We keep getting asked by joiners and window restorers for a proper rabbet plane, the kind that cuts a square step along the edge of a board. They want to cut steps at least 35 mm wide, right into the corner on the right-hand side, along the grain and across it. Many of their rabbets are stopped, so it also has to cut to within 12 mm of an obstruction, and it still has to run steadily on long edges. Shavings go from 0.1 to 0.5 mm. The cutter has to come out for sharpening without tools.

Reckon on a hard push of 200 N, in a workshop that isn't always dry. It should weigh no more than 1.5 kg and fit a tool drawer 280 mm long and 135 mm high. The sole should be flat to 0.1 mm. We'll sell it bare, for use against a batten, but it must take the fence and depth stop we already stock. The fence rod is threaded 1/4-24, sits 5.5 mm above the sole, needs 12 mm of thread and must fit from either side. The stop is held on the right face by a No. 10-24 screw 25.5 mm above the sole, and steered by an upright 90° V rib, 2.5 mm wide, 9 mm behind the screw.

We'd make 3,000 a year, and I want it out of the door at a cost of €60 or less. You know us: a small iron foundry with a machine shop. There's no money for press dies, and one fitter puts everything together.

## Design

**What the brief comes down to**

The cutter must be as wide as the body, or it can't reach the corner. The worst load is 200 N, at the grip, at the edge or at the toe if it catches. Steady running wants a long sole ahead of the edge; stopped rabbets want almost none.

**1. Long edges and stopped rabbets: two beds, one cutter**

One bed near the toe would reach the obstruction but leave about 10 mm of sole to guide a long cut. A detachable toe solves that, but adds a joint in the sole that the fitter must keep flush. I use two beds and move one cutter between them. The sole is 210 mm long. At the rear bed the edge has about 66 mm of sole line ahead of it; at the front bed, about 10 mm.

The beds meet the sole 56 mm apart. Square to the beds that is 39.6 mm, which leaves about 22 mm between the clamped cap and the front bed's underside, for shavings and for taking the cap out.

**2. A full-width mouth: one wall, open on the left**

Both mouths cross the whole 38 mm width, so something above must join the three pads of the sole. Two side walls of 8 mm would leave 22 mm between them for a 38 mm shaving. I keep only the right wall, arched 18.5 mm high over each mouth, and shavings leave on the left.

The wall is 8 mm thick beside the mouths and 5.2 mm behind the rear bed, less 1.5 mm in its sunken panel. The toe hangs on it alone. If 200 N catches the toe's left end, 34 mm from the wall's middle, it bends and twists the wall with 6.8 N m. Taken all as bending on the narrowest section, about 10 by 8 mm, that is roughly 65 MPa. The push also acts about 17 mm below that section, which adds some 25 MPa. Together that is about 90 MPa; ordinary grey iron bears some 200 MPa.

**3. Mass and drawer: a hollow casting with its own handle**

A solid block of 210 x 38 x 53 mm would weigh 3 kg before it had a handle. The body is therefore a thin wall and a sole 4 mm thick at its open edge, braced near the heel by a cross rib.

A wooden handle would need bolts, a machined seat and fitting time. At €60, the handle is cast in. It is closed: a bow joins the top of the grip to the wall, and a neck joins its foot to the heel. Even if the neck carried the push alone, 200 N x 49 mm = 9.8 N m on a section of about 9 by 16 mm gives about 65 MPa, against some 200 MPa for ordinary grey iron. The grip overhangs the heel, so no sole is spent beneath it. A horn above the toe guides the other hand.

**4. Holding the cutter without tools**

The cutter lies bevel down at 45°. A lever cap hooks under the head of an M6 screw that stands in the bed. A thumbscrew lifts the cap's top, so the cap rocks and presses its foot on the cutter close behind the edge.

- Finger tightening at 1 N m, with friction of 0.15, gives 1 N m / 0.81 mm = 1,230 N at the tip.
- The levers are 30 and 38 mm, so the foot presses with 1,230 x 30/38 = 970 N, and the M6 screw carries 2,200 N.
- The bed's friction is 2,200 x 0.15 = 330 N. A cutting force of 200 N pushes the cutter up the bed with 200 x cos 45° = 141 N.

Each bed has its own M6 screw, which stays where it is set. The cap slides 6 mm up until its eye is under the head, then tips off to the left. The cutter has an eye too: slid a few millimetres down, it tips off likewise.

I leave out a depth adjuster. It would add pieces and fitting to both beds, and the cutter can be slid by hand.

**5. Cutting into the corner**

The cutter is 38.5 mm wide, so it stands 0.25 mm proud of each side. Its slot has 0.75 mm of play each way on the screw, enough to set the right corner from flush to 1 mm proud. The clamp's axis lies 2 mm left of the middle; on the middle, the 24 mm shank would run into the 8 mm wall.

**6. Clean work across the grain**

Without a scored line, the cutter's corner tears cross grain. A small spur with three points lies flush in the right face, ahead of the rear mouth. Parked, its blank side is down. Turned a quarter, one point stands 1.3 mm below the sole. The pocket's walls stop it turning, so its M3 screw only holds it in.

**7. The stocked fence and stop**

The rod has a 14 mm deep hole on each side, in solid iron beside the rear mouth. The stop's screw runs into the thick boss of the front bed, and its V groove lies 9 mm behind.

**Making the pieces, 3,000 a year**

- Body: cast iron, sand cast on its right side. The hollows open to the left and have 1.2° of draft; one core forms the underside of the handle as it lies in the mould. Sole and sides carry 2.5 mm of stock, beds and mouths 1.5 mm. It is milled, drilled, tapped and enamelled, then sole and right face are ground. The wall's chequering is sunk below the right face, out of the grinder's reach.
- Lever cap: ductile iron, sand cast, enamelled, milled and tapped, with its nose ground. Bending reaches about 200 MPa at the keyhole, about where ordinary grey iron breaks.
- Cutter and spur: O1 tool steel, laser cut, since press dies are ruled out; hardened, then ground.
- Thumbscrew: free-cutting steel, turned, knurled and nickel plated.
- Bought: two M6 x 20 cheese head screws, class 8.8, with locking patches because they are never tightened down; one M3 x 8 countersunk screw.

**Assembly by one fitter**

1. Lay the spur in its pocket, blank side down, and drive its screw.
2. Run the front M6 screw in until the underside of its head is 8.5 mm above the bed.
3. Slide the cutter onto the rear bed from the left, then the cap.
4. Run the rear M6 screw in through both until the cap just slides under its head.
5. Start the thumbscrew, set the edge, tighten, take a test cut.
6. Withdraw the edge and oil the bare faces.

**Check against the brief**

| Target | Verdict |
|---|---|
| Steps at least 35 mm wide, into the corner | Met: 38 mm body, 38.5 mm cutter |
| Within 12 mm of an obstruction | Met: about 10 mm, front bed |
| Steady on long edges | About 66 mm of sole line ahead of the edge, rear bed; steadiness to be tested |
| Shavings 0.1 to 0.5 mm | Travel met: 1.6 mm above the sole to 9.8 mm below. Setting tenths by hand: to be tested |
| Along and across the grain | Spur provided; quality of cut to be tested |
| Cutter out without tools | Met on both beds |
| 200 N push | Body and grip on the cutter: met by the sums above. The M6 screw's bending isn't shown; it is to be worked out, then tested |
| 1.5 kg | Met: 1.35 kg |
| 280 x 135 mm drawer | Met: 252 x 119 mm |
| Sole flat to 0.1 mm | To be tested; it rests on stress relief and grinding |
| Fence and stop | Met: 14 mm deep rod holes on both sides, stop screw and groove as given |
| Damp workshop | Enamel and plating help; ground faces and cutter must be kept oiled |
| €60 | Not shown: castings, machining, bought parts and fitting time must be costed before release. Cast-in handle, one cutter for two beds, no adjuster and laser-cut blanks serve it |

Weak spots I accept: pliers on the thumbscrew can bend the cap, since 2 N m would pass its yield of 370 MPa. The spur lies behind the front mouth, so stopped cross-grain work needs a knife line first. Sold bare, the plane depends on its batten.

design.py (build123d, millimetres) builds the pieces and their assembly, and ends with product, the parts list, where each made piece names the folder of its shop programs. Its other words: bodies: what moves as one, the first standing still; joints: a tree, each at 0 in the pose drawn; after: joints that move first; holds_by: the pair that keeps a setting, or hand, or load; lifted: off the floor for this move; stops: copies that meet at the end of a range; order: each copy with the way it comes from, and how far; show: about six seconds of the product at work; comes_out: pulls right out; yearly: how many are made in a year; spec: the ratings, loads, sizes and flows of such a product; turn: leaves its place by turning.

FILE: design.py
"""Duplex rabbet plane. X runs from heel to toe, the right face looks toward -Y, the sole lies on Z = 0."""
from bisect import bisect
from functools import cache
from itertools import accumulate, pairwise
from math import copysign, cos, dist, radians, sin, sqrt, tan

from build123d import *


# Body. An outline is a list of corners (x, z, radius), seen from the right.
LENGTH, WIDTH, HEIGHT = 210, 38, 53
RIGHT, LEFT = -WIDTH / 2, WIDTH / 2
STOCK, BED_STOCK = 2.5, 1.5  # left for machining: on sole and sides; on beds, mouths and under the cap
GRIND_STOCK = 0.15  # left for grinding: on sole and right face, the cutter's sides and the spur's points
PARTING, DRAFT, ROOT_R, CORNER_R = -14.5, 1.2, 2.5, 3.5
REAR_WALL, FRONT_WALL, WALL_EDGE_R, SOLE = 5.2, 8, 2, 4
WALL = [(0, -STOCK, 0), (0, 9, 7), (25.5, 16, 25), (42.5, 46, 10), (65, 46, 6), (70.5, 50, 4), (72, HEIGHT, 1.5),
        (178, HEIGHT, 22), (LENGTH, 28, 44), (LENGTH, -STOCK, 0)]
WALL_PANEL = [(25, 8, 0.5), (37, 18, 20), (48, 37.5, 6), (69, 38, 6), (77, 45, 4), (150, 45, 3), (150, 19.5, 2),
              (146, 19.5, 1.5), (144.5, 25.5, 4), (116, 25.5, 5), (109.5, 8, 4)]
RIB_X, RIB_T, RIB_H = 37.5, 4, 18.5
TOE_H = 18  # the toe meets the wall above the narrow leg of the arch
HORN = [(186.5, 43, 2), (186.5, 65.5, 3.5), (198, 65.5, 4.5), (193.5, 50.5, 25), (195, 36, 2)]
HORN_Y, HORN_EDGE_R = (-18, -8), 1.5

# Beds and mouths. A mouth's corners are measured from the foot of its bed.
BED_ANGLE, REAR_BED, FRONT_BED = 45, 140.5, 196.5
BED_L, BED_T, TONGUE_Y, TONGUE_R = 76, 4.5, 11.5, 6
BED_WIDE_L, BED_MILLED_FROM, BED_BOSS_L, BED_BOSS_T, WEDGE_L = 26, 5, 10, 10, 20
BED_TAPER_TO = 65
MOUTH_FROM, MOUTH_TO, THROAT, ARCH_H, ARCH_R = -1.5, 5.5, 7.5, 18.5, 13.5
MOUTH_R = 4.5  # the end mill leaves the inside of the lip round
MOUTH = [(0, 0, MOUTH_R), (-ARCH_H, ARCH_H, MOUTH_R), (THROAT, ARCH_H, ARCH_R), (THROAT, 0, MOUTH_R)]
NOTCH = [(-6.7, 6, 1.6), (-ARCH_H - 0.7, ARCH_H, 1.6), (-5, ARCH_H, 1.6), (-1.5, 11, 1.6)]  # clears the cutter in the wall
CAST_WINDOW = [(5.5, -2.7, 3), (-13.5, 16.3, 2.5), (5.5, 16.3, 11)]

# Handle. A section is (outer x, outer z, inner x, inner z, right y, left y, fullness: 2 an ellipse, 6 nearly square).
GRIP = [(-40.5, 22, -13, 25, -6.5, 6.5, 3), (-43, 22.5, -9, 25.5, -10, 10, 3), (-41.5, 30, -7, 31, -10, 10, 3),
        (-38.5, 43, -4, 44, -10, 10, 3), (-31, 60, 3, 57.5, -10, 10, 3), (-19.5, 73.5, 11.5, 67, -10, 10, 3),
        (-7.5, 84.5, 19.5, 75, -10, 10, 3), (-0.5, 95, 26, 80.5, -10, 10, 3), (-2, 105.5, 30, 84.5, -10, 10, 2.8),
        (-6, 114.5, 32, 88.5, -10, 10, 2.2), (-2.5, 119, 29.5, 94, -8.5, 8.5, 2), (3, 117.5, 23, 102, -5, 5, 2),
        (12, 112, 15, 109.5, -0.8, 0.8, 2)]
BOW = [(11, 76, 15, 73, -4, 4, 2.4), (21.5, 91, 27, 80, -8, 8, 2.4), (34.5, 93.5, 37.5, 85, -6, 6, 2.4),
       (46.5, 94, 45, 85.5, -5.5, 5.5, 2.4), (56.5, 88.5, 51.5, 82, -5.5, 5.5, 2.6), (61.5, 78, 53.5, 75.5, -5.5, 5, 3),
       (62.5, 66, 53, 66, -5.5, 4.5, 3.5), (63.5, 56, 51.5, 56, -5.5, 4, 4), (63.5, 49.5, 50.5, 49.5, -6.5, 3.5, 4),
       (66, 46, 48.5, 46, -12, 2, 4), (69, 43.5, 46, 43, -16.5, 0, 4), (66, 38, 44.5, 38, -16.5, -5, 3),
       (61, 33, 45, 33, -16.5, -12, 2.5)]
NECK = [(-21, 31, -12, 35, -4, 4, 2.5), (-18.5, 22, -7.5, 26.5, -7.5, 7.5, 2.5), (-11.5, 14.5, -4.5, 19.5, -8, 7, 2.5),
        (-5, 8.5, 1.5, 14, -12, 9.5, 3), (-1.2, 3.5, 8, 8.5, -17.5, 13, 4), (1.5, -1, 14, 2, -18, 17, 4)]
GRIP_PANEL = [(-35.5, 29, 1), (-32.5, 47, 50), (-22.5, 63, 40), (0, 84, 25), (5.5, 98, 15), (4, 109, 2.5),
              (16, 101.5, 30), (26.5, 90.5, 1), (3, 72, 50), (-10.5, 51, 50), (-15.5, 29, 1)]

# Sunken panels (outline, y of the floor, y outside), and their chequering (pitch, angle from upright)
PANEL_DEPTH, PANEL_DRAFT, GRIP_WEB, DIAMOND_BASE, DIAMOND_H = 1.5, 5, 11, 0.1, 0.5
PANELS = [(WALL_PANEL, RIGHT + PANEL_DEPTH, RIGHT - STOCK - 1), (GRIP_PANEL, -GRIP_WEB / 2, -GRIP_WEB),
          (GRIP_PANEL, GRIP_WEB / 2, GRIP_WEB)]  # the grip's left panel
WALL_CHEQUER, GRIP_CHEQUER = (1.7, 30), (2.1, 30)

# Seats for a fence rod (1/4-24) and a depth stop (No. 10-24 screw, V rib); this plane comes without the two.
ROD_D, ROD_PITCH, ROD_Z, ROD_RIGHT_X = 6.35, 25.4 / 24, 5.5, 126
NO10_D, NO10_PITCH = 4.83, 25.4 / 24  # No. 10-24 UNC
STOP_AT, GROOVE_X, GROOVE_W = (164.5, 25.5), 155.5, 2.5
ROD_LEFT_X, ROD_BOSS_X, ROD_BOSS_H, ROD_DEPTH, STOP_DEPTH = 155, 160, 12, 14, 12

# Spur, its pocket and its screw (ISO 2009 M3 x 8)
SPUR_AT, SPUR_R, LOBE_W, TIP_R, HUB_R, POCKET_R = (163.5, 5.2), 6.5, 4, 1.5, 4, 7.5
SPUR_T, SPUR_BEVEL, POCKET_PLAY, SPUR_LIFT = 2.3, 40, 0.15, 3
SPUR_SCREW_D, SPUR_SCREW_PITCH, SPUR_SCREW_L, SPUR_SCREW_HEAD, SPUR_SCREW_K, SPUR_SCREW_SLOT = 3, 0.5, 8, 5.5, 1.65, 0.8
SPUR_HOLE, SPUR_SCREW_SUNK, SPUR_TAP_DEPTH = 3.4, 0.1, 10  # the head lies under the guiding face
SPUR_SINK = SPUR_SCREW_D + 2 * (SPUR_SCREW_K + SPUR_SCREW_SUNK)

# Cutter, cap and screws. On a bed, x runs up from its foot and z stands square to it.
AXIS_Y = 2
CUTTER_L, CUTTER_T, CUTTER_BEVEL, EDGE_AT, BLADE_L, SHANK_W, TOP_R = 103.5, 2.5, 25, -2.3, 23.5, 24, 16
BLADE_W, SIDE_RELIEF = WIDTH + 0.5, 3  # both corners stand proud of the body, and the sides fall away behind them
CUTTER_UP, CUTTER_DOWN = 2, 14  # travel, to the ends of the slot
SLOT_W, SLOT_EYE, EYE_SHIFT = 7.5, 12, 5  # the slot's play sets the cutter flush or 1 proud; its eye lies just above the screw
THUMB_AT, THUMB_D, THUMB_PITCH, THUMB_L, THUMB_THREAD_L = 73, 6.35, 25.4 / 20, 18, 16  # 1/4-20
POINT_D, POINT_L = 2.5, 1.1  # a small point turns easily and doesn't drag the cutter
KNOB_D, KNOB_H, KNOB_CHAMFER, KNURL_DEPTH, KNURL_TEETH, KNURL_ANGLE = 17.5, 6.5, 0.7, 0.4, 28, 30
CAP_NOSE, CAP_T, CAP_RELIEF, CAP_BOSS_R, CAP_NECK_AT, CAP_EDGE_R = 3, 8, 1, 7, 63, 1.2
CAP_HUMP = 10.5
CAP_BACK = [(2, 2.2, 0), (7, 4, 6), (12.5, 4.5, 12), (29, CAP_HUMP, 15), (39, CAP_HUMP, 15), (51, CAP_T, 15)]
CAP_LIP, CAP_BEVEL = 0.4, 35  # the shaving rides up the ground nose
CAP_FOOT_L, CAP_WING_Y, CAP_WING_TO, CAP_W, CAP_DRAFT = 4, 17, 10, 23, 2  # the foot has one wing, under the wall's arch
FULCRUM_AT, SEAT_H, KEY_W, KEY_SHIFT = 43, 6, 6.6, 6
FULCRUM_D, FULCRUM_PITCH, FULCRUM_L, HEAD_D, HEAD_H, HEAD_SLOT = 6, 1, 20, 10, 3.9, 1.6  # ISO 1207 M6 x 20
KEY_D = HEAD_D + 1  # the cap's eye, and the width of the seat round its keyhole
UNDER_HEAD = CUTTER_T + SEAT_H

UP = (Align.CENTER, Align.CENTER, Align.MIN)


def side(y):
    """The plane of a side view at y; it faces right."""
    return Plane.XZ.offset(-y)


def bed(foot, y=AXIS_Y):
    """The face of the bed that meets the sole at x = foot; its own y points right."""
    a = radians(BED_ANGLE)
    return Plane((foot, y, 0), x_dir=(-cos(a), 0, sin(a)), z_dir=(sin(a), 0, cos(a)))


def on_bed(foot, along, above, r=0):
    """A corner of a side view, given along and above a bed."""
    p = bed(foot).from_local_coords((along, 0, above))
    return (p.X, p.Z, r)


def outline(corners):
    """A face through corners (x, y, radius)."""
    with BuildSketch() as sketch:
        Polygon(*(c[:2] for c in corners), align=None)
        for x, y, radius in corners:
            if radius:
                fillet(sketch.vertices().sort_by_distance((x, y, 0))[0], radius)
    return sketch.face()


def drafted(face, y0, y1, angle=DRAFT):
    """A side view drawn out from y0 to y1, narrowing by the draft."""
    with BuildPart() as prism:
        extrude(side(y0) * face, amount=abs(y1 - y0), dir=(0, y1 - y0, 0))
        walls = [f for f in prism.faces() if abs(f.normal_at().Y) < 0.5]
        draft(walls, Plane((0, y0, 0), z_dir=(0, y1 - y0, 0)), angle)
    return prism.solid()


def parted(face, right, left, angle=DRAFT):
    """A side view drawn out both ways from the parting."""
    return drafted(face, PARTING, right, angle).fuse(drafted(face, PARTING, left, angle)).solid()


def room(corners, wall):
    """A hollow of the open left side, down to a wall of that thickness."""
    hollow = drafted(outline(corners), LEFT + STOCK, RIGHT + wall)
    return hollow.fillet(ROOT_R, hollow.faces().sort_by(Axis.Y)[0].edges())


def under_bed(foot):
    """Corners up the back of a bed, round its screw boss and along the taper to its tip."""
    low, high = FULCRUM_AT - BED_BOSS_L / 2, FULCRUM_AT + BED_BOSS_L / 2
    return [on_bed(foot, low - 5, -BED_T, 4), on_bed(foot, low, -BED_BOSS_T, 4), on_bed(foot, high, -BED_BOSS_T, 4),
            on_bed(foot, BED_TAPER_TO, -BED_T, 10), on_bed(foot, BED_L, -BED_T, 2), on_bed(foot, BED_L, 20, CORNER_R)]


def over_bed(foot):
    """Corners down the unmachined face of a bed into its mouth, which is cast closed."""
    front = THROAT - BED_STOCK
    return [on_bed(foot, BED_L + 24, BED_STOCK, CORNER_R), (foot + front, BED_STOCK * sqrt(2) - front, CORNER_R)]


def section(x0, z0, x1, z1, y0, y1, n):
    """A rounded section of the handle."""
    middle, a, b = Vector(x0 + x1, y0 + y1, z0 + z1) / 2, Vector(x1 - x0, 0, z1 - z0) / 2, Vector(0, y1 - y0, 0) / 2
    turns = [(cos(radians(angle)), sin(radians(angle))) for angle in range(0, 361, 15)]
    points = [middle + (a * c + b * s) / (abs(c) ** n + abs(s) ** n) ** (1 / n) for c, s in turns]
    ways = [way * radians(15) for way in (b, -a, -b, a, b)]
    return Wire([Edge.make_spline(points[6 * k:6 * k + 7], ways[k:k + 2], parameters=list(range(7)), scale=False) for k in range(4)])


def between(a, b, t):
    return [u + t * (v - u) for u, v in zip(a, b)]


def flowing(rows, count):
    """A smooth limb of the handle: the corners between its rows are eased, and count + 1 even sections are lofted."""
    for _ in range(4):
        rows = [rows[0], *(between(a, b, t) for a, b in pairwise(rows) for t in (0.25, 0.75)), rows[-1]]
    run = [0, *accumulate(dist(a[:6], b[:6]) for a, b in pairwise(rows))]
    spots = [(bisect(run, s := run[-1] * k / count) - 1, s) for k in range(count)]
    even = [between(rows[i], rows[i + 1], (s - run[i]) / (run[i + 1] - run[i])) for i, s in spots] + [rows[-1]]
    return Solid.make_loft([section(*row) for row in even])


def sunk(corners, floor, top):
    """The hollow of a panel."""
    return drafted(outline(corners), floor, top, -PANEL_DRAFT)


def chequering(corners, floor, top, pitch, angle):
    """The diamonds on a panel's floor: two sets of V grooves that cross."""
    hollow, up = sunk(corners, floor, top), copysign(1, top - floor)
    box = hollow.bounding_box()
    count = int(box.diagonal / pitch / 2) + 1
    teeth = [(i * pitch / 2, floor + up * (DIAMOND_BASE + i % 2 * DIAMOND_H)) for i in range(-2 * count, 2 * count + 1)]
    comb = Face(Wire.make_polygon([*teeth, (count * pitch, floor - up), (-count * pitch, floor - up)]))
    ridges = Pos(0, 0, -box.diagonal / 2) * Solid.extrude(comb, (0, 0, box.diagonal))
    one, other = (Pos(box.center().X, 0, box.center().Z) * Rot(0, a, 0) * ridges for a in (angle, -angle))
    return hollow & (one & other)


@cache
def diamonds():
    """The chequering of the wall, and of the grip's right and left side."""
    grip = chequering(*PANELS[1], *GRIP_CHEQUER)
    return chequering(*PANELS[0], *WALL_CHEQUER), grip, grip.mirror(Plane.XZ)


def lobes(reach, play, angles, tip_r):
    """The spur's hub with lobes at those angles, or its pocket."""
    with BuildSketch() as sketch:
        for angle in angles:
            with Locations(Rot(0, 0, angle)):
                Rectangle(2 * reach, LOBE_W + 2 * play, align=(Align.MIN, Align.CENTER))
        Circle(reach, mode=Mode.INTERSECT)
        Circle(HUB_R + play)
        for radius, corner_r in ((reach, tip_r), (HUB_R + play, 1)):
            fillet([v for v in sketch.vertices() if abs(Vector(v).length - radius) < 0.01 and abs(v.Y) > 1], corner_r)
    return sketch.face()


def spur_pocket():
    return Pos(*SPUR_AT) * lobes(POCKET_R, POCKET_PLAY, (0, 90, 180, 270), 1.8)


@cache
def body_casting():
    """The body with its machining stock, without its chequering."""
    sky, throat, back = HEIGHT + 20, THROAT - BED_STOCK, BED_T * sqrt(2)
    heel = [(-10, sky, CORNER_R), (-10, SOLE, CORNER_R)]
    rib = [(RIB_X - RIB_T / 2, SOLE, CORNER_R), (RIB_X - RIB_T / 2, RIB_H, 1.8),
           (RIB_X + RIB_T / 2, RIB_H, 1.8), (RIB_X + RIB_T / 2, SOLE, CORNER_R)]
    wedge = [(REAR_BED - WEDGE_L, SOLE, CORNER_R), (REAR_BED - WEDGE_L, WEDGE_L - back, 5)]
    rod_boss = [(REAR_BED + throat, ROD_BOSS_H, 5), (ROD_BOSS_X, ROD_BOSS_H, 7), (ROD_BOSS_X + 10, SOLE, 6),
                (FRONT_BED - SOLE - back, SOLE, CORNER_R)]
    toe = [(FRONT_BED + throat, TOE_H, 2.5), (LENGTH + 10, TOE_H, CORNER_R), (LENGTH + 10, sky, CORNER_R)]
    beside_tongue = [(BED_WIDE_L, -LEFT - STOCK - 1, 0), (BED_WIDE_L + 12, -TONGUE_Y, 8), (BED_L + 1, -TONGUE_Y, TONGUE_R),
                     (BED_L + 1, 0, 0), (BED_L + 9, 0, 0), (BED_L + 9, -LEFT - STOCK - 1, 0)]
    block = parted(outline(WALL), RIGHT - STOCK, LEFT + STOCK)
    with BuildPart() as casting:
        # wall, sole, rib and beds: what three hollows leave of the block
        add(block)
        add(room([*heel, *rib, *wedge, *under_bed(REAR_BED)], REAR_WALL), mode=Mode.SUBTRACT)
        add(room([*over_bed(REAR_BED), *rod_boss, *under_bed(FRONT_BED)], FRONT_WALL), mode=Mode.SUBTRACT)
        add(room([*over_bed(FRONT_BED), *toe], FRONT_WALL), mode=Mode.SUBTRACT)
        for y in (RIGHT + REAR_WALL, RIGHT + FRONT_WALL):
            inner = casting.edges().filter_by(Plane.XZ).filter_by_position(Axis.Y, y - 0.01, y + 0.01)
            fillet(inner.filter_by(lambda e: block.shell().distance_to(e @ 0.5) < 0.01), WALL_EDGE_R)
        # a window over each mouth; each bed narrows to a tongue
        for foot in (REAR_BED, FRONT_BED):
            add(parted(Pos(foot, 0) * outline(CAST_WINDOW), RIGHT - STOCK - 1, LEFT + STOCK + 1, -DRAFT), mode=Mode.SUBTRACT)
            with BuildSketch(bed(foot, 0).offset(-BED_BOSS_T - 2)):
                add(outline(beside_tongue))
            extrude(amount=BED_BOSS_T + 6, dir=bed(foot).z_dir, mode=Mode.SUBTRACT)
        # handle, horn and panels
        for rows, count in ((NECK, 10), (GRIP, 36), (BOW, 24)):
            add(flowing(rows, count))
        horn = parted(outline(HORN), *HORN_Y)
        ends = horn.faces().sort_by(Axis.Y)
        add(horn.fillet(HORN_EDGE_R, ends[0].edges() + ends[-1].edges()))
        add([sunk(*panel) for panel in PANELS], mode=Mode.SUBTRACT)
    return casting.part


def make_body():
    """Sole, wall, two beds and the closed handle in one casting."""
    with BuildPart() as body:
        add(body_casting())
        # sole, right face and left edge
        with Locations((LENGTH / 2, 0, 0)):
            Box(2 * LENGTH, WIDTH, LENGTH, align=UP, mode=Mode.INTERSECT)
        # beds, mouths and the holes of the fulcrum screws
        for foot in (REAR_BED, FRONT_BED):
            with Locations(bed(foot, RIGHT + FRONT_WALL) * Pos(BED_MILLED_FROM, 0)):
                Box(BED_L, WIDTH, BED_STOCK + 2 * ROOT_R, align=(Align.MIN, Align.MAX, Align.MIN), mode=Mode.SUBTRACT)
            extrude(side(LEFT) * Pos(foot, 0) * outline(MOUTH), amount=WIDTH, dir=(0, -1, 0), mode=Mode.SUBTRACT)
            extrude(side(RIGHT) * Pos(foot, 0) * outline(NOTCH), amount=FRONT_WALL, dir=(0, 1, 0), mode=Mode.SUBTRACT)
            with Locations((foot + MOUTH_FROM, 0, 0)):
                Box(MOUTH_TO - MOUTH_FROM, WIDTH, MOUTH_R, align=(Align.MIN, Align.CENTER, Align.CENTER), mode=Mode.SUBTRACT)
            with Locations(bed(foot) * Pos(FULCRUM_AT, 0)):
                Hole(FULCRUM_D / 2, BED_BOSS_T + 2)
        # seats of the fence rod and the depth stop
        with Locations(side(RIGHT) * Pos(ROD_RIGHT_X, ROD_Z), side(LEFT) * Pos(ROD_LEFT_X, ROD_Z) * Rot(180, 0, 0)):
            Hole(ROD_D / 2, ROD_DEPTH)
        with Locations(side(RIGHT) * Pos(*STOP_AT)):
            Hole(NO10_D / 2, STOP_DEPTH)
        with BuildSketch():
            with Locations((GROOVE_X, RIGHT - GROOVE_W / 2)):
                RegularPolygon(GROOVE_W, 4)
        extrude(amount=HEIGHT + 1, both=True, mode=Mode.SUBTRACT)
        # seat of the spur
        extrude(side(RIGHT) * spur_pocket(), amount=SPUR_T, dir=(0, 1, 0), mode=Mode.SUBTRACT)
        with Locations(side(RIGHT) * Pos(*SPUR_AT)):
            Hole(SPUR_SCREW_D / 2, SPUR_TAP_DEPTH)
    return body.part.fuse(*diamonds(), glue=True)


def cutter_outline():
    """The cutter's blank, with grinding stock on the sides of its blade."""
    crown, shoulder, half = EDGE_AT + CUTTER_L - TOP_R, EDGE_AT + BLADE_L, SHANK_W / 2
    right, left = AXIS_Y + BLADE_W / 2 + GRIND_STOCK, AXIS_Y - BLADE_W / 2 - GRIND_STOCK
    with BuildSketch() as sketch:
        with Locations((crown, 0)):
            Circle(TOP_R)
            Rectangle(2 * TOP_R, SHANK_W, mode=Mode.INTERSECT)
        fillet(sketch.vertices().filter_by(lambda v: v.X > crown and abs(v.Y) > 1), 3)
        add(outline([(EDGE_AT, left, 0), (shoulder, left, 2), (shoulder + 4, -half, 4), (crown, -half, 0),
                     (crown, half, 0), (shoulder, half, 1.5), (shoulder, right, 1.5), (EDGE_AT, right, 0)]))
        with Locations((FULCRUM_AT + (CUTTER_DOWN - CUTTER_UP) / 2, 0)):
            SlotOverall(CUTTER_UP + FULCRUM_D + CUTTER_DOWN, SLOT_W, mode=Mode.SUBTRACT)
        with Locations((FULCRUM_AT + EYE_SHIFT, 0)):
            Circle(SLOT_EYE / 2, mode=Mode.SUBTRACT)
    return sketch.face()


def make_cutter():
    """The full-width blade, bevel down; its eye tips up over the fulcrum screw's head, and it slides out to the left."""
    heel = EDGE_AT + CUTTER_T / tan(radians(CUTTER_BEVEL))
    with BuildPart() as cutter:
        extrude(cutter_outline(), amount=CUTTER_T, dir=(0, 0, 1))
        with BuildSketch(Plane.YZ):
            with Locations((AXIS_Y, CUTTER_T / 2)):
                Trapezoid(BLADE_W, CUTTER_T, 90 - SIDE_RELIEF, rotation=180)
        extrude(amount=2 * CUTTER_L, both=True, mode=Mode.INTERSECT)
        with BuildSketch(Plane.XZ):
            Polygon((EDGE_AT, 0), (heel, 0), (EDGE_AT, CUTTER_T), align=None)
        extrude(amount=WIDTH, both=True, mode=Mode.SUBTRACT)
    return cutter.part


def cap_casting():
    """The lever cap with stock on its flat underside, where it parts."""
    half, top = CAP_W / 2, THUMB_AT + CAP_BOSS_R
    wing = [(CAP_NOSE, CAP_WING_Y, 0), (CAP_WING_TO, CAP_WING_Y, 2), (CAP_WING_TO + 1, half, 2)]
    neck = [(CAP_NECK_AT, half, 5), (CAP_NECK_AT + 4, CAP_BOSS_R, 3), (top, CAP_BOSS_R, CAP_BOSS_R - 0.5)]
    above = [*CAP_BACK, (top + 1, CAP_T, 0), (top + 1, CAP_HUMP + 2, 0), (CAP_NOSE - 1, CAP_HUMP + 2, 0)]
    underside = Plane.XY.offset(-BED_STOCK)
    with BuildPart() as cap:
        with BuildSketch(underside):
            add(outline([*wing, *neck, *((x, -y, r) for x, y, r in reversed(neck)), (CAP_NOSE, -half, 0)]))
        extrude(amount=BED_STOCK + CAP_HUMP + 1, dir=(0, 0, 1))
        draft([f for f in cap.faces() if abs(f.normal_at().Z) < 0.5], underside, CAP_DRAFT)
        extrude(Plane.XZ * outline(above), amount=WIDTH, both=True, mode=Mode.SUBTRACT)
        back = cap.edges().filter_by(lambda e: min((e @ 0).Z, (e @ 1).Z) > 0)
        fillet(back.filter_by(lambda e: abs(e.center().Y) > CAP_W / 4 or e.center().X > THUMB_AT), CAP_EDGE_R)
    return cap.part

def make_lever_cap():
    """Rocks under the fulcrum screw's head: the thumbscrew lifts its top and so presses its foot on the cutter."""
    with BuildPart() as cap:
        add(cap_casting())
        split(bisect_by=Plane.XY)
        with Locations((CAP_NOSE + CAP_FOOT_L, 0, 0)):
            Box(THUMB_AT, WIDTH, CAP_RELIEF, align=(Align.MIN, Align.CENTER, Align.MIN), mode=Mode.SUBTRACT)
        with Locations(Pos(CAP_NOSE, 0, CAP_LIP) * Rot(0, -CAP_BEVEL, 0)):
            Box(2 * CAP_T, WIDTH, CAP_T, align=UP, mode=Mode.SUBTRACT)
        with BuildSketch(Plane.XY.offset(SEAT_H)):
            with Locations((FULCRUM_AT - KEY_SHIFT / 2, 0)):
                SlotCenterToCenter(KEY_SHIFT, KEY_D)
        extrude(amount=CAP_HUMP, mode=Mode.SUBTRACT)
        with BuildSketch():
            with Locations((FULCRUM_AT - KEY_SHIFT / 2, 0)):
                SlotCenterToCenter(KEY_SHIFT, KEY_W)
            with Locations((FULCRUM_AT - KEY_SHIFT, 0)):
                Circle(KEY_D / 2)
            with Locations((THUMB_AT, 0)):
                Circle(THUMB_D / 2)
        extrude(amount=CAP_T, mode=Mode.SUBTRACT)
    return cap.part


def make_thumbscrew():
    """Runs in the lever cap; its tip bears on the cutter."""
    with BuildPart() as screw:
        Cone(POINT_D / 2, THUMB_D / 2, POINT_L, align=UP)
        with Locations((0, 0, POINT_L)):
            Cylinder(THUMB_D / 2, THUMB_L - POINT_L, align=UP)
        with Locations((0, 0, THUMB_L)):
            Cylinder(KNOB_D / 2, KNOB_H, align=UP)
        chamfer(screw.edges().filter_by(GeomType.CIRCLE).group_by(SortBy.RADIUS)[-1], KNOB_CHAMFER)
        # diamond knurl: a left-hand and a right-hand set of V grooves
        for lean in (KNURL_ANGLE, -KNURL_ANGLE):
            with Locations((0, 0, THUMB_L + KNOB_H / 2)), PolarLocations(KNOB_D / 2 - KNURL_DEPTH, KNURL_TEETH):
                with Locations(Rot(lean, 0, -45)):
                    Box(1, 1, 1.4 * KNOB_H, align=(Align.MIN, Align.MIN, Align.CENTER), mode=Mode.SUBTRACT)
    return screw.part


def make_fulcrum_screw():
    """A cheese head screw stands proud of each bed, set so that the cap just slides under its head; its patch keeps it there."""
    with BuildPart() as screw:
        Cylinder(HEAD_D / 2, HEAD_H, align=UP)
        fillet(screw.edges().sort_by(Axis.Z)[-1], 0.5)
        with Locations((0, 0, -FULCRUM_L)):
            Cylinder(FULCRUM_D / 2, FULCRUM_L, align=UP)
        with Locations((0, 0, HEAD_H)):
            Box(2 * HEAD_D, HEAD_SLOT, 2 * HEAD_SLOT, mode=Mode.SUBTRACT)
    return screw.part


def spur_outline():
    """The spur's blank, with grinding stock on its points."""
    return lobes(SPUR_R + GRIND_STOCK, 0, (0, 90, 180), 1)


def spur_edge(inside=0):
    """The line that the spur's bevel follows, or one so far inside it: a square whose round corners are the points."""
    across = (SPUR_R - TIP_R) * sqrt(2) + 2 * (TIP_R - inside)
    with BuildSketch() as sketch:
        RectangleRounded(across, across, max(TIP_R - inside, 0.1), rotation=45)
    return sketch.face()


def make_spur():
    """Three knife points; turned a quarter, one stands below the sole and slices the grain with its swept edge."""
    slope = tan(radians(SPUR_BEVEL))
    with BuildPart() as spur:
        extrude(spur_outline(), amount=SPUR_T, dir=(0, 0, 1))
        loft([Pos(0, 0, SPUR_T - inside * slope) * spur_edge(inside) for inside in (0, TIP_R - 0.1, SPUR_T / slope)],
             ruled=True, mode=Mode.INTERSECT)
        with Locations((0, 0, SPUR_T)):
            CounterSinkHole(SPUR_HOLE / 2, SPUR_SINK / 2, counter_sink_angle=90)
    return spur.part


def make_spur_screw():
    r, head = SPUR_SCREW_D / 2, SPUR_SCREW_HEAD / 2
    with BuildPart() as screw:
        with BuildSketch(Plane.XZ):
            Polygon((0, 0), (0, -SPUR_SCREW_L), (r, -SPUR_SCREW_L), (r, -SPUR_SCREW_K),
                    (head, head - r - SPUR_SCREW_K), (head, 0), align=None)
        revolve(axis=Axis.Z)
        Box(SPUR_SINK, SPUR_SCREW_SLOT, 2 * SPUR_SCREW_SLOT, mode=Mode.SUBTRACT)
    return screw.part


if __name__ == "__main__":
    rear, front, spur_seat = bed(REAR_BED).location, bed(FRONT_BED).location, side(RIGHT).location * Pos(*SPUR_AT)
    fulcrum_screw = make_fulcrum_screw()
    assembly = Compound(children=[
        Location() * make_body(),  # Body-1
        rear * make_cutter(),  # Cutter-1
        rear * Pos(0, 0, CUTTER_T) * make_lever_cap(),  # Lever cap-1
        rear * Pos(THUMB_AT, 0, CUTTER_T) * make_thumbscrew(),  # Thumbscrew-1
        rear * Pos(FULCRUM_AT, 0, UNDER_HEAD) * fulcrum_screw,  # Fulcrum screw-1
        front * Pos(FULCRUM_AT, 0, UNDER_HEAD) * fulcrum_screw,  # Fulcrum screw-2
        spur_seat * Pos(0, 0, -SPUR_T) * make_spur(),  # Spur-1
        spur_seat * Pos(0, 0, -SPUR_SCREW_SUNK) * Rot(0, 0, -50) * make_spur_screw(),  # Spur screw-1
    ])

BED = bed(REAR_BED)
OFF_BED, UP_BED, DOWN_BED, TO_RIGHT, TO_LEFT = list(BED.z_dir), list(BED.x_dir), list(-BED.x_dir), [0, -1, 0], [0, 1, 0]
FULCRUM, KEY_PLAY, SEAT_PLAY = list(BED.from_local_coords((FULCRUM_AT, 0, 0))), (KEY_W - FULCRUM_D) / 2, (KEY_D - HEAD_D) / 2
SPUR_CENTRE = [SPUR_AT[0], RIGHT, SPUR_AT[1]]
SPUR_FREE = 360 * SPUR_LIFT / SPUR_SCREW_PITCH


def thread(male, d, pitch, start, end):
    return {"male": male, "d": d, "pitch": pitch, "from": list(start), "to": list(end)}


product = {
    "name": "Duplex rabbet plane",
    "yearly": 3000,
    "pieces": {
        # Sole, sides and beds are bare iron; the finish names only the paint
        "Body": {"folder": "body", "material": "cast iron", "finish": "#2b332e paint",
                 "threads": [thread(False, FULCRUM_D, FULCRUM_PITCH, *(bed(foot).from_local_coords((FULCRUM_AT, 0, z)) for z in (0, -BED_BOSS_T)))
                             for foot in (REAR_BED, FRONT_BED)]
                 + [thread(False, SPUR_SCREW_D, SPUR_SCREW_PITCH, *((SPUR_AT[0], RIGHT + y, SPUR_AT[1]) for y in (SPUR_T, SPUR_TAP_DEPTH)))]},
        "Cutter": {"folder": "cutter", "material": "tool steel O1", "finish": "steel"},
        # Ductile iron of grade 600-3
        "Lever cap": {"folder": "lever_cap", "material": "ductile iron", "finish": "black paint",
                      "threads": [thread(False, THUMB_D, THUMB_PITCH, (THUMB_AT, 0, CAP_T), (THUMB_AT, 0, CAP_RELIEF))]},
        "Thumbscrew": {"folder": "thumbscrew", "material": "free-cutting steel 11SMnPb30", "finish": "nickel",
                       "threads": [thread(True, THUMB_D, THUMB_PITCH, (0, 0, 0), (0, 0, THUMB_THREAD_L))]},
        "Fulcrum screw": {"bought": "slotted cheese head screw ISO 1207 M6 x 20, class 8.8, with locking patch DIN 267-28",
                          "material": "steel", "finish": "zinc steel", "grams": 5.6,
                          "threads": [thread(True, FULCRUM_D, FULCRUM_PITCH, (0, 0, -2 * FULCRUM_PITCH), (0, 0, -FULCRUM_L))]},
        "Spur": {"folder": "spur", "material": "tool steel O1", "finish": "steel"},
        "Spur screw": {"bought": "slotted countersunk screw ISO 2009 M3 x 8", "material": "steel", "finish": "steel", "grams": 0.5,
                       "threads": [thread(True, SPUR_SCREW_D, SPUR_SCREW_PITCH, (0, 0, -SPUR_SCREW_K), (0, 0, -SPUR_SCREW_L))]},
    },
    "bodies": {"frame": ["Body-1", "Fulcrum screw-1", "Fulcrum screw-2"], "cutter": ["Cutter-1"], "cap": ["Lever cap-1"],
               "thumbscrew": ["Thumbscrew-1"], "spur": ["Spur-1"], "spur screw": ["Spur screw-1"]},
    # Cap and cutter each slide to the eye of their keyhole, tip 18 degrees over the screw's head and come out to the left, on either bed;
    # the cap rocks a few tenths as it clamps, and the cutter is set 0.75 to either side. Only their slides on the rear bed are joints
    "joints": [
        {"name": "unhook", "type": "slide", "on": "frame", "moves": "cap", "at": FULCRUM, "axis": UP_BED, "range": [-KEY_PLAY, KEY_SHIFT + SEAT_PLAY],
         "after": {"clamp": 180}, "holds_by": ["Thumbscrew-1", "Cutter-1"]},
        {"name": "clamp", "type": "screw", "on": "cap", "moves": "thumbscrew", "at": list(BED.from_local_coords((THUMB_AT, 0, CUTTER_T))),
         "axis": OFF_BED, "pitch": THUMB_PITCH, "range": [0, 360 * CAP_T / THUMB_PITCH], "comes_out": True},
        {"name": "depth", "type": "slide", "on": "frame", "moves": "cutter", "at": FULCRUM, "axis": DOWN_BED, "range": [-CUTTER_UP, CUTTER_DOWN],
         "after": {"clamp": 180}, "lifted": True, "holds_by": ["Thumbscrew-1", "Cutter-1"]},
        {"name": "spur clamp", "type": "screw", "on": "frame", "moves": "spur screw", "at": SPUR_CENTRE, "axis": TO_RIGHT,
         "pitch": SPUR_SCREW_PITCH, "range": [0, 360 * (SPUR_SCREW_L + SPUR_SCREW_SUNK - SPUR_T) / SPUR_SCREW_PITCH], "comes_out": True},
        # The spur seats only at quarter turns, and comes off with its screw
        {"name": "spur", "type": "turn-slide", "on": "frame", "moves": "spur", "at": SPUR_CENTRE, "axis": TO_RIGHT,
         "range": {"slide": [0, SPUR_LIFT], "turn": [0, 360]}, "after": {"spur clamp": SPUR_FREE, "spur.slide": SPUR_LIFT}, "lifted": True,
         "holds_by": ["Spur screw-1", "Spur-1"]},
    ],
    "stops": [{"joint": "clamp", "at": 0, "between": ["Thumbscrew-1", "Cutter-1"]},
              {"joint": "unhook", "at": -KEY_PLAY, "between": ["Lever cap-1", "Fulcrum screw-1"]},
              {"joint": "unhook", "at": KEY_SHIFT + SEAT_PLAY, "between": ["Lever cap-1", "Fulcrum screw-1"]},
              {"joint": "depth", "at": -CUTTER_UP, "between": ["Cutter-1", "Fulcrum screw-1"]},
              {"joint": "depth", "at": CUTTER_DOWN, "between": ["Cutter-1", "Fulcrum screw-1"]},
              {"joint": "spur clamp", "at": 0, "between": ["Spur screw-1", "Spur-1"]}],
    # The rear fulcrum screw goes in after the cap, because it is set to it
    "order": [{"put": ["Body-1"]},
              {"put": ["Spur-1"], "from": TO_RIGHT, "travel": 10},
              {"put": ["Spur screw-1"], "from": TO_RIGHT, "travel": 15},
              {"put": ["Fulcrum screw-2"], "from": OFF_BED, "travel": 40},
              {"put": ["Cutter-1"], "from": TO_LEFT, "travel": 45},
              {"put": ["Lever cap-1"], "from": TO_LEFT, "travel": 45},
              {"put": ["Fulcrum screw-1"], "from": OFF_BED, "travel": 60},
              {"put": ["Thumbscrew-1"], "from": OFF_BED, "travel": 20}],
    "show": [{"move": {"clamp": 360}, "seconds": 0.8}, {"move": {"depth": 1.2}, "seconds": 0.7}, {"move": {"clamp": 0}, "seconds": 0.8},
             {"move": {"spur clamp": SPUR_FREE}, "seconds": 1}, {"move": {"spur.slide": SPUR_LIFT}, "seconds": 0.4},
             {"move": {"spur.turn": 90}, "seconds": 0.8}, {"move": {"spur.slide": 0}, "seconds": 0.4},
             {"move": {"spur clamp": 0}, "seconds": 1}],
    "spec": {"size": [252, BLADE_W, 119], "grams": 1350, "mates": [["Body-1", "1/4-24"]],
             "loads": [{"on": "Body-1", "newtons": 200, "way": [1, 0, -0.5], "at": [-25, 0, 66]},
                       {"on": "Body-1", "newtons": 200, "way": [-1, 0, 0], "at": [LENGTH, 0, SOLE]},
                       {"on": "Cutter-1", "newtons": 200, "way": [-1, 0, 0], "at": list(BED.from_local_coords((EDGE_AT + 3, 0, CUTTER_T)))}]},
}
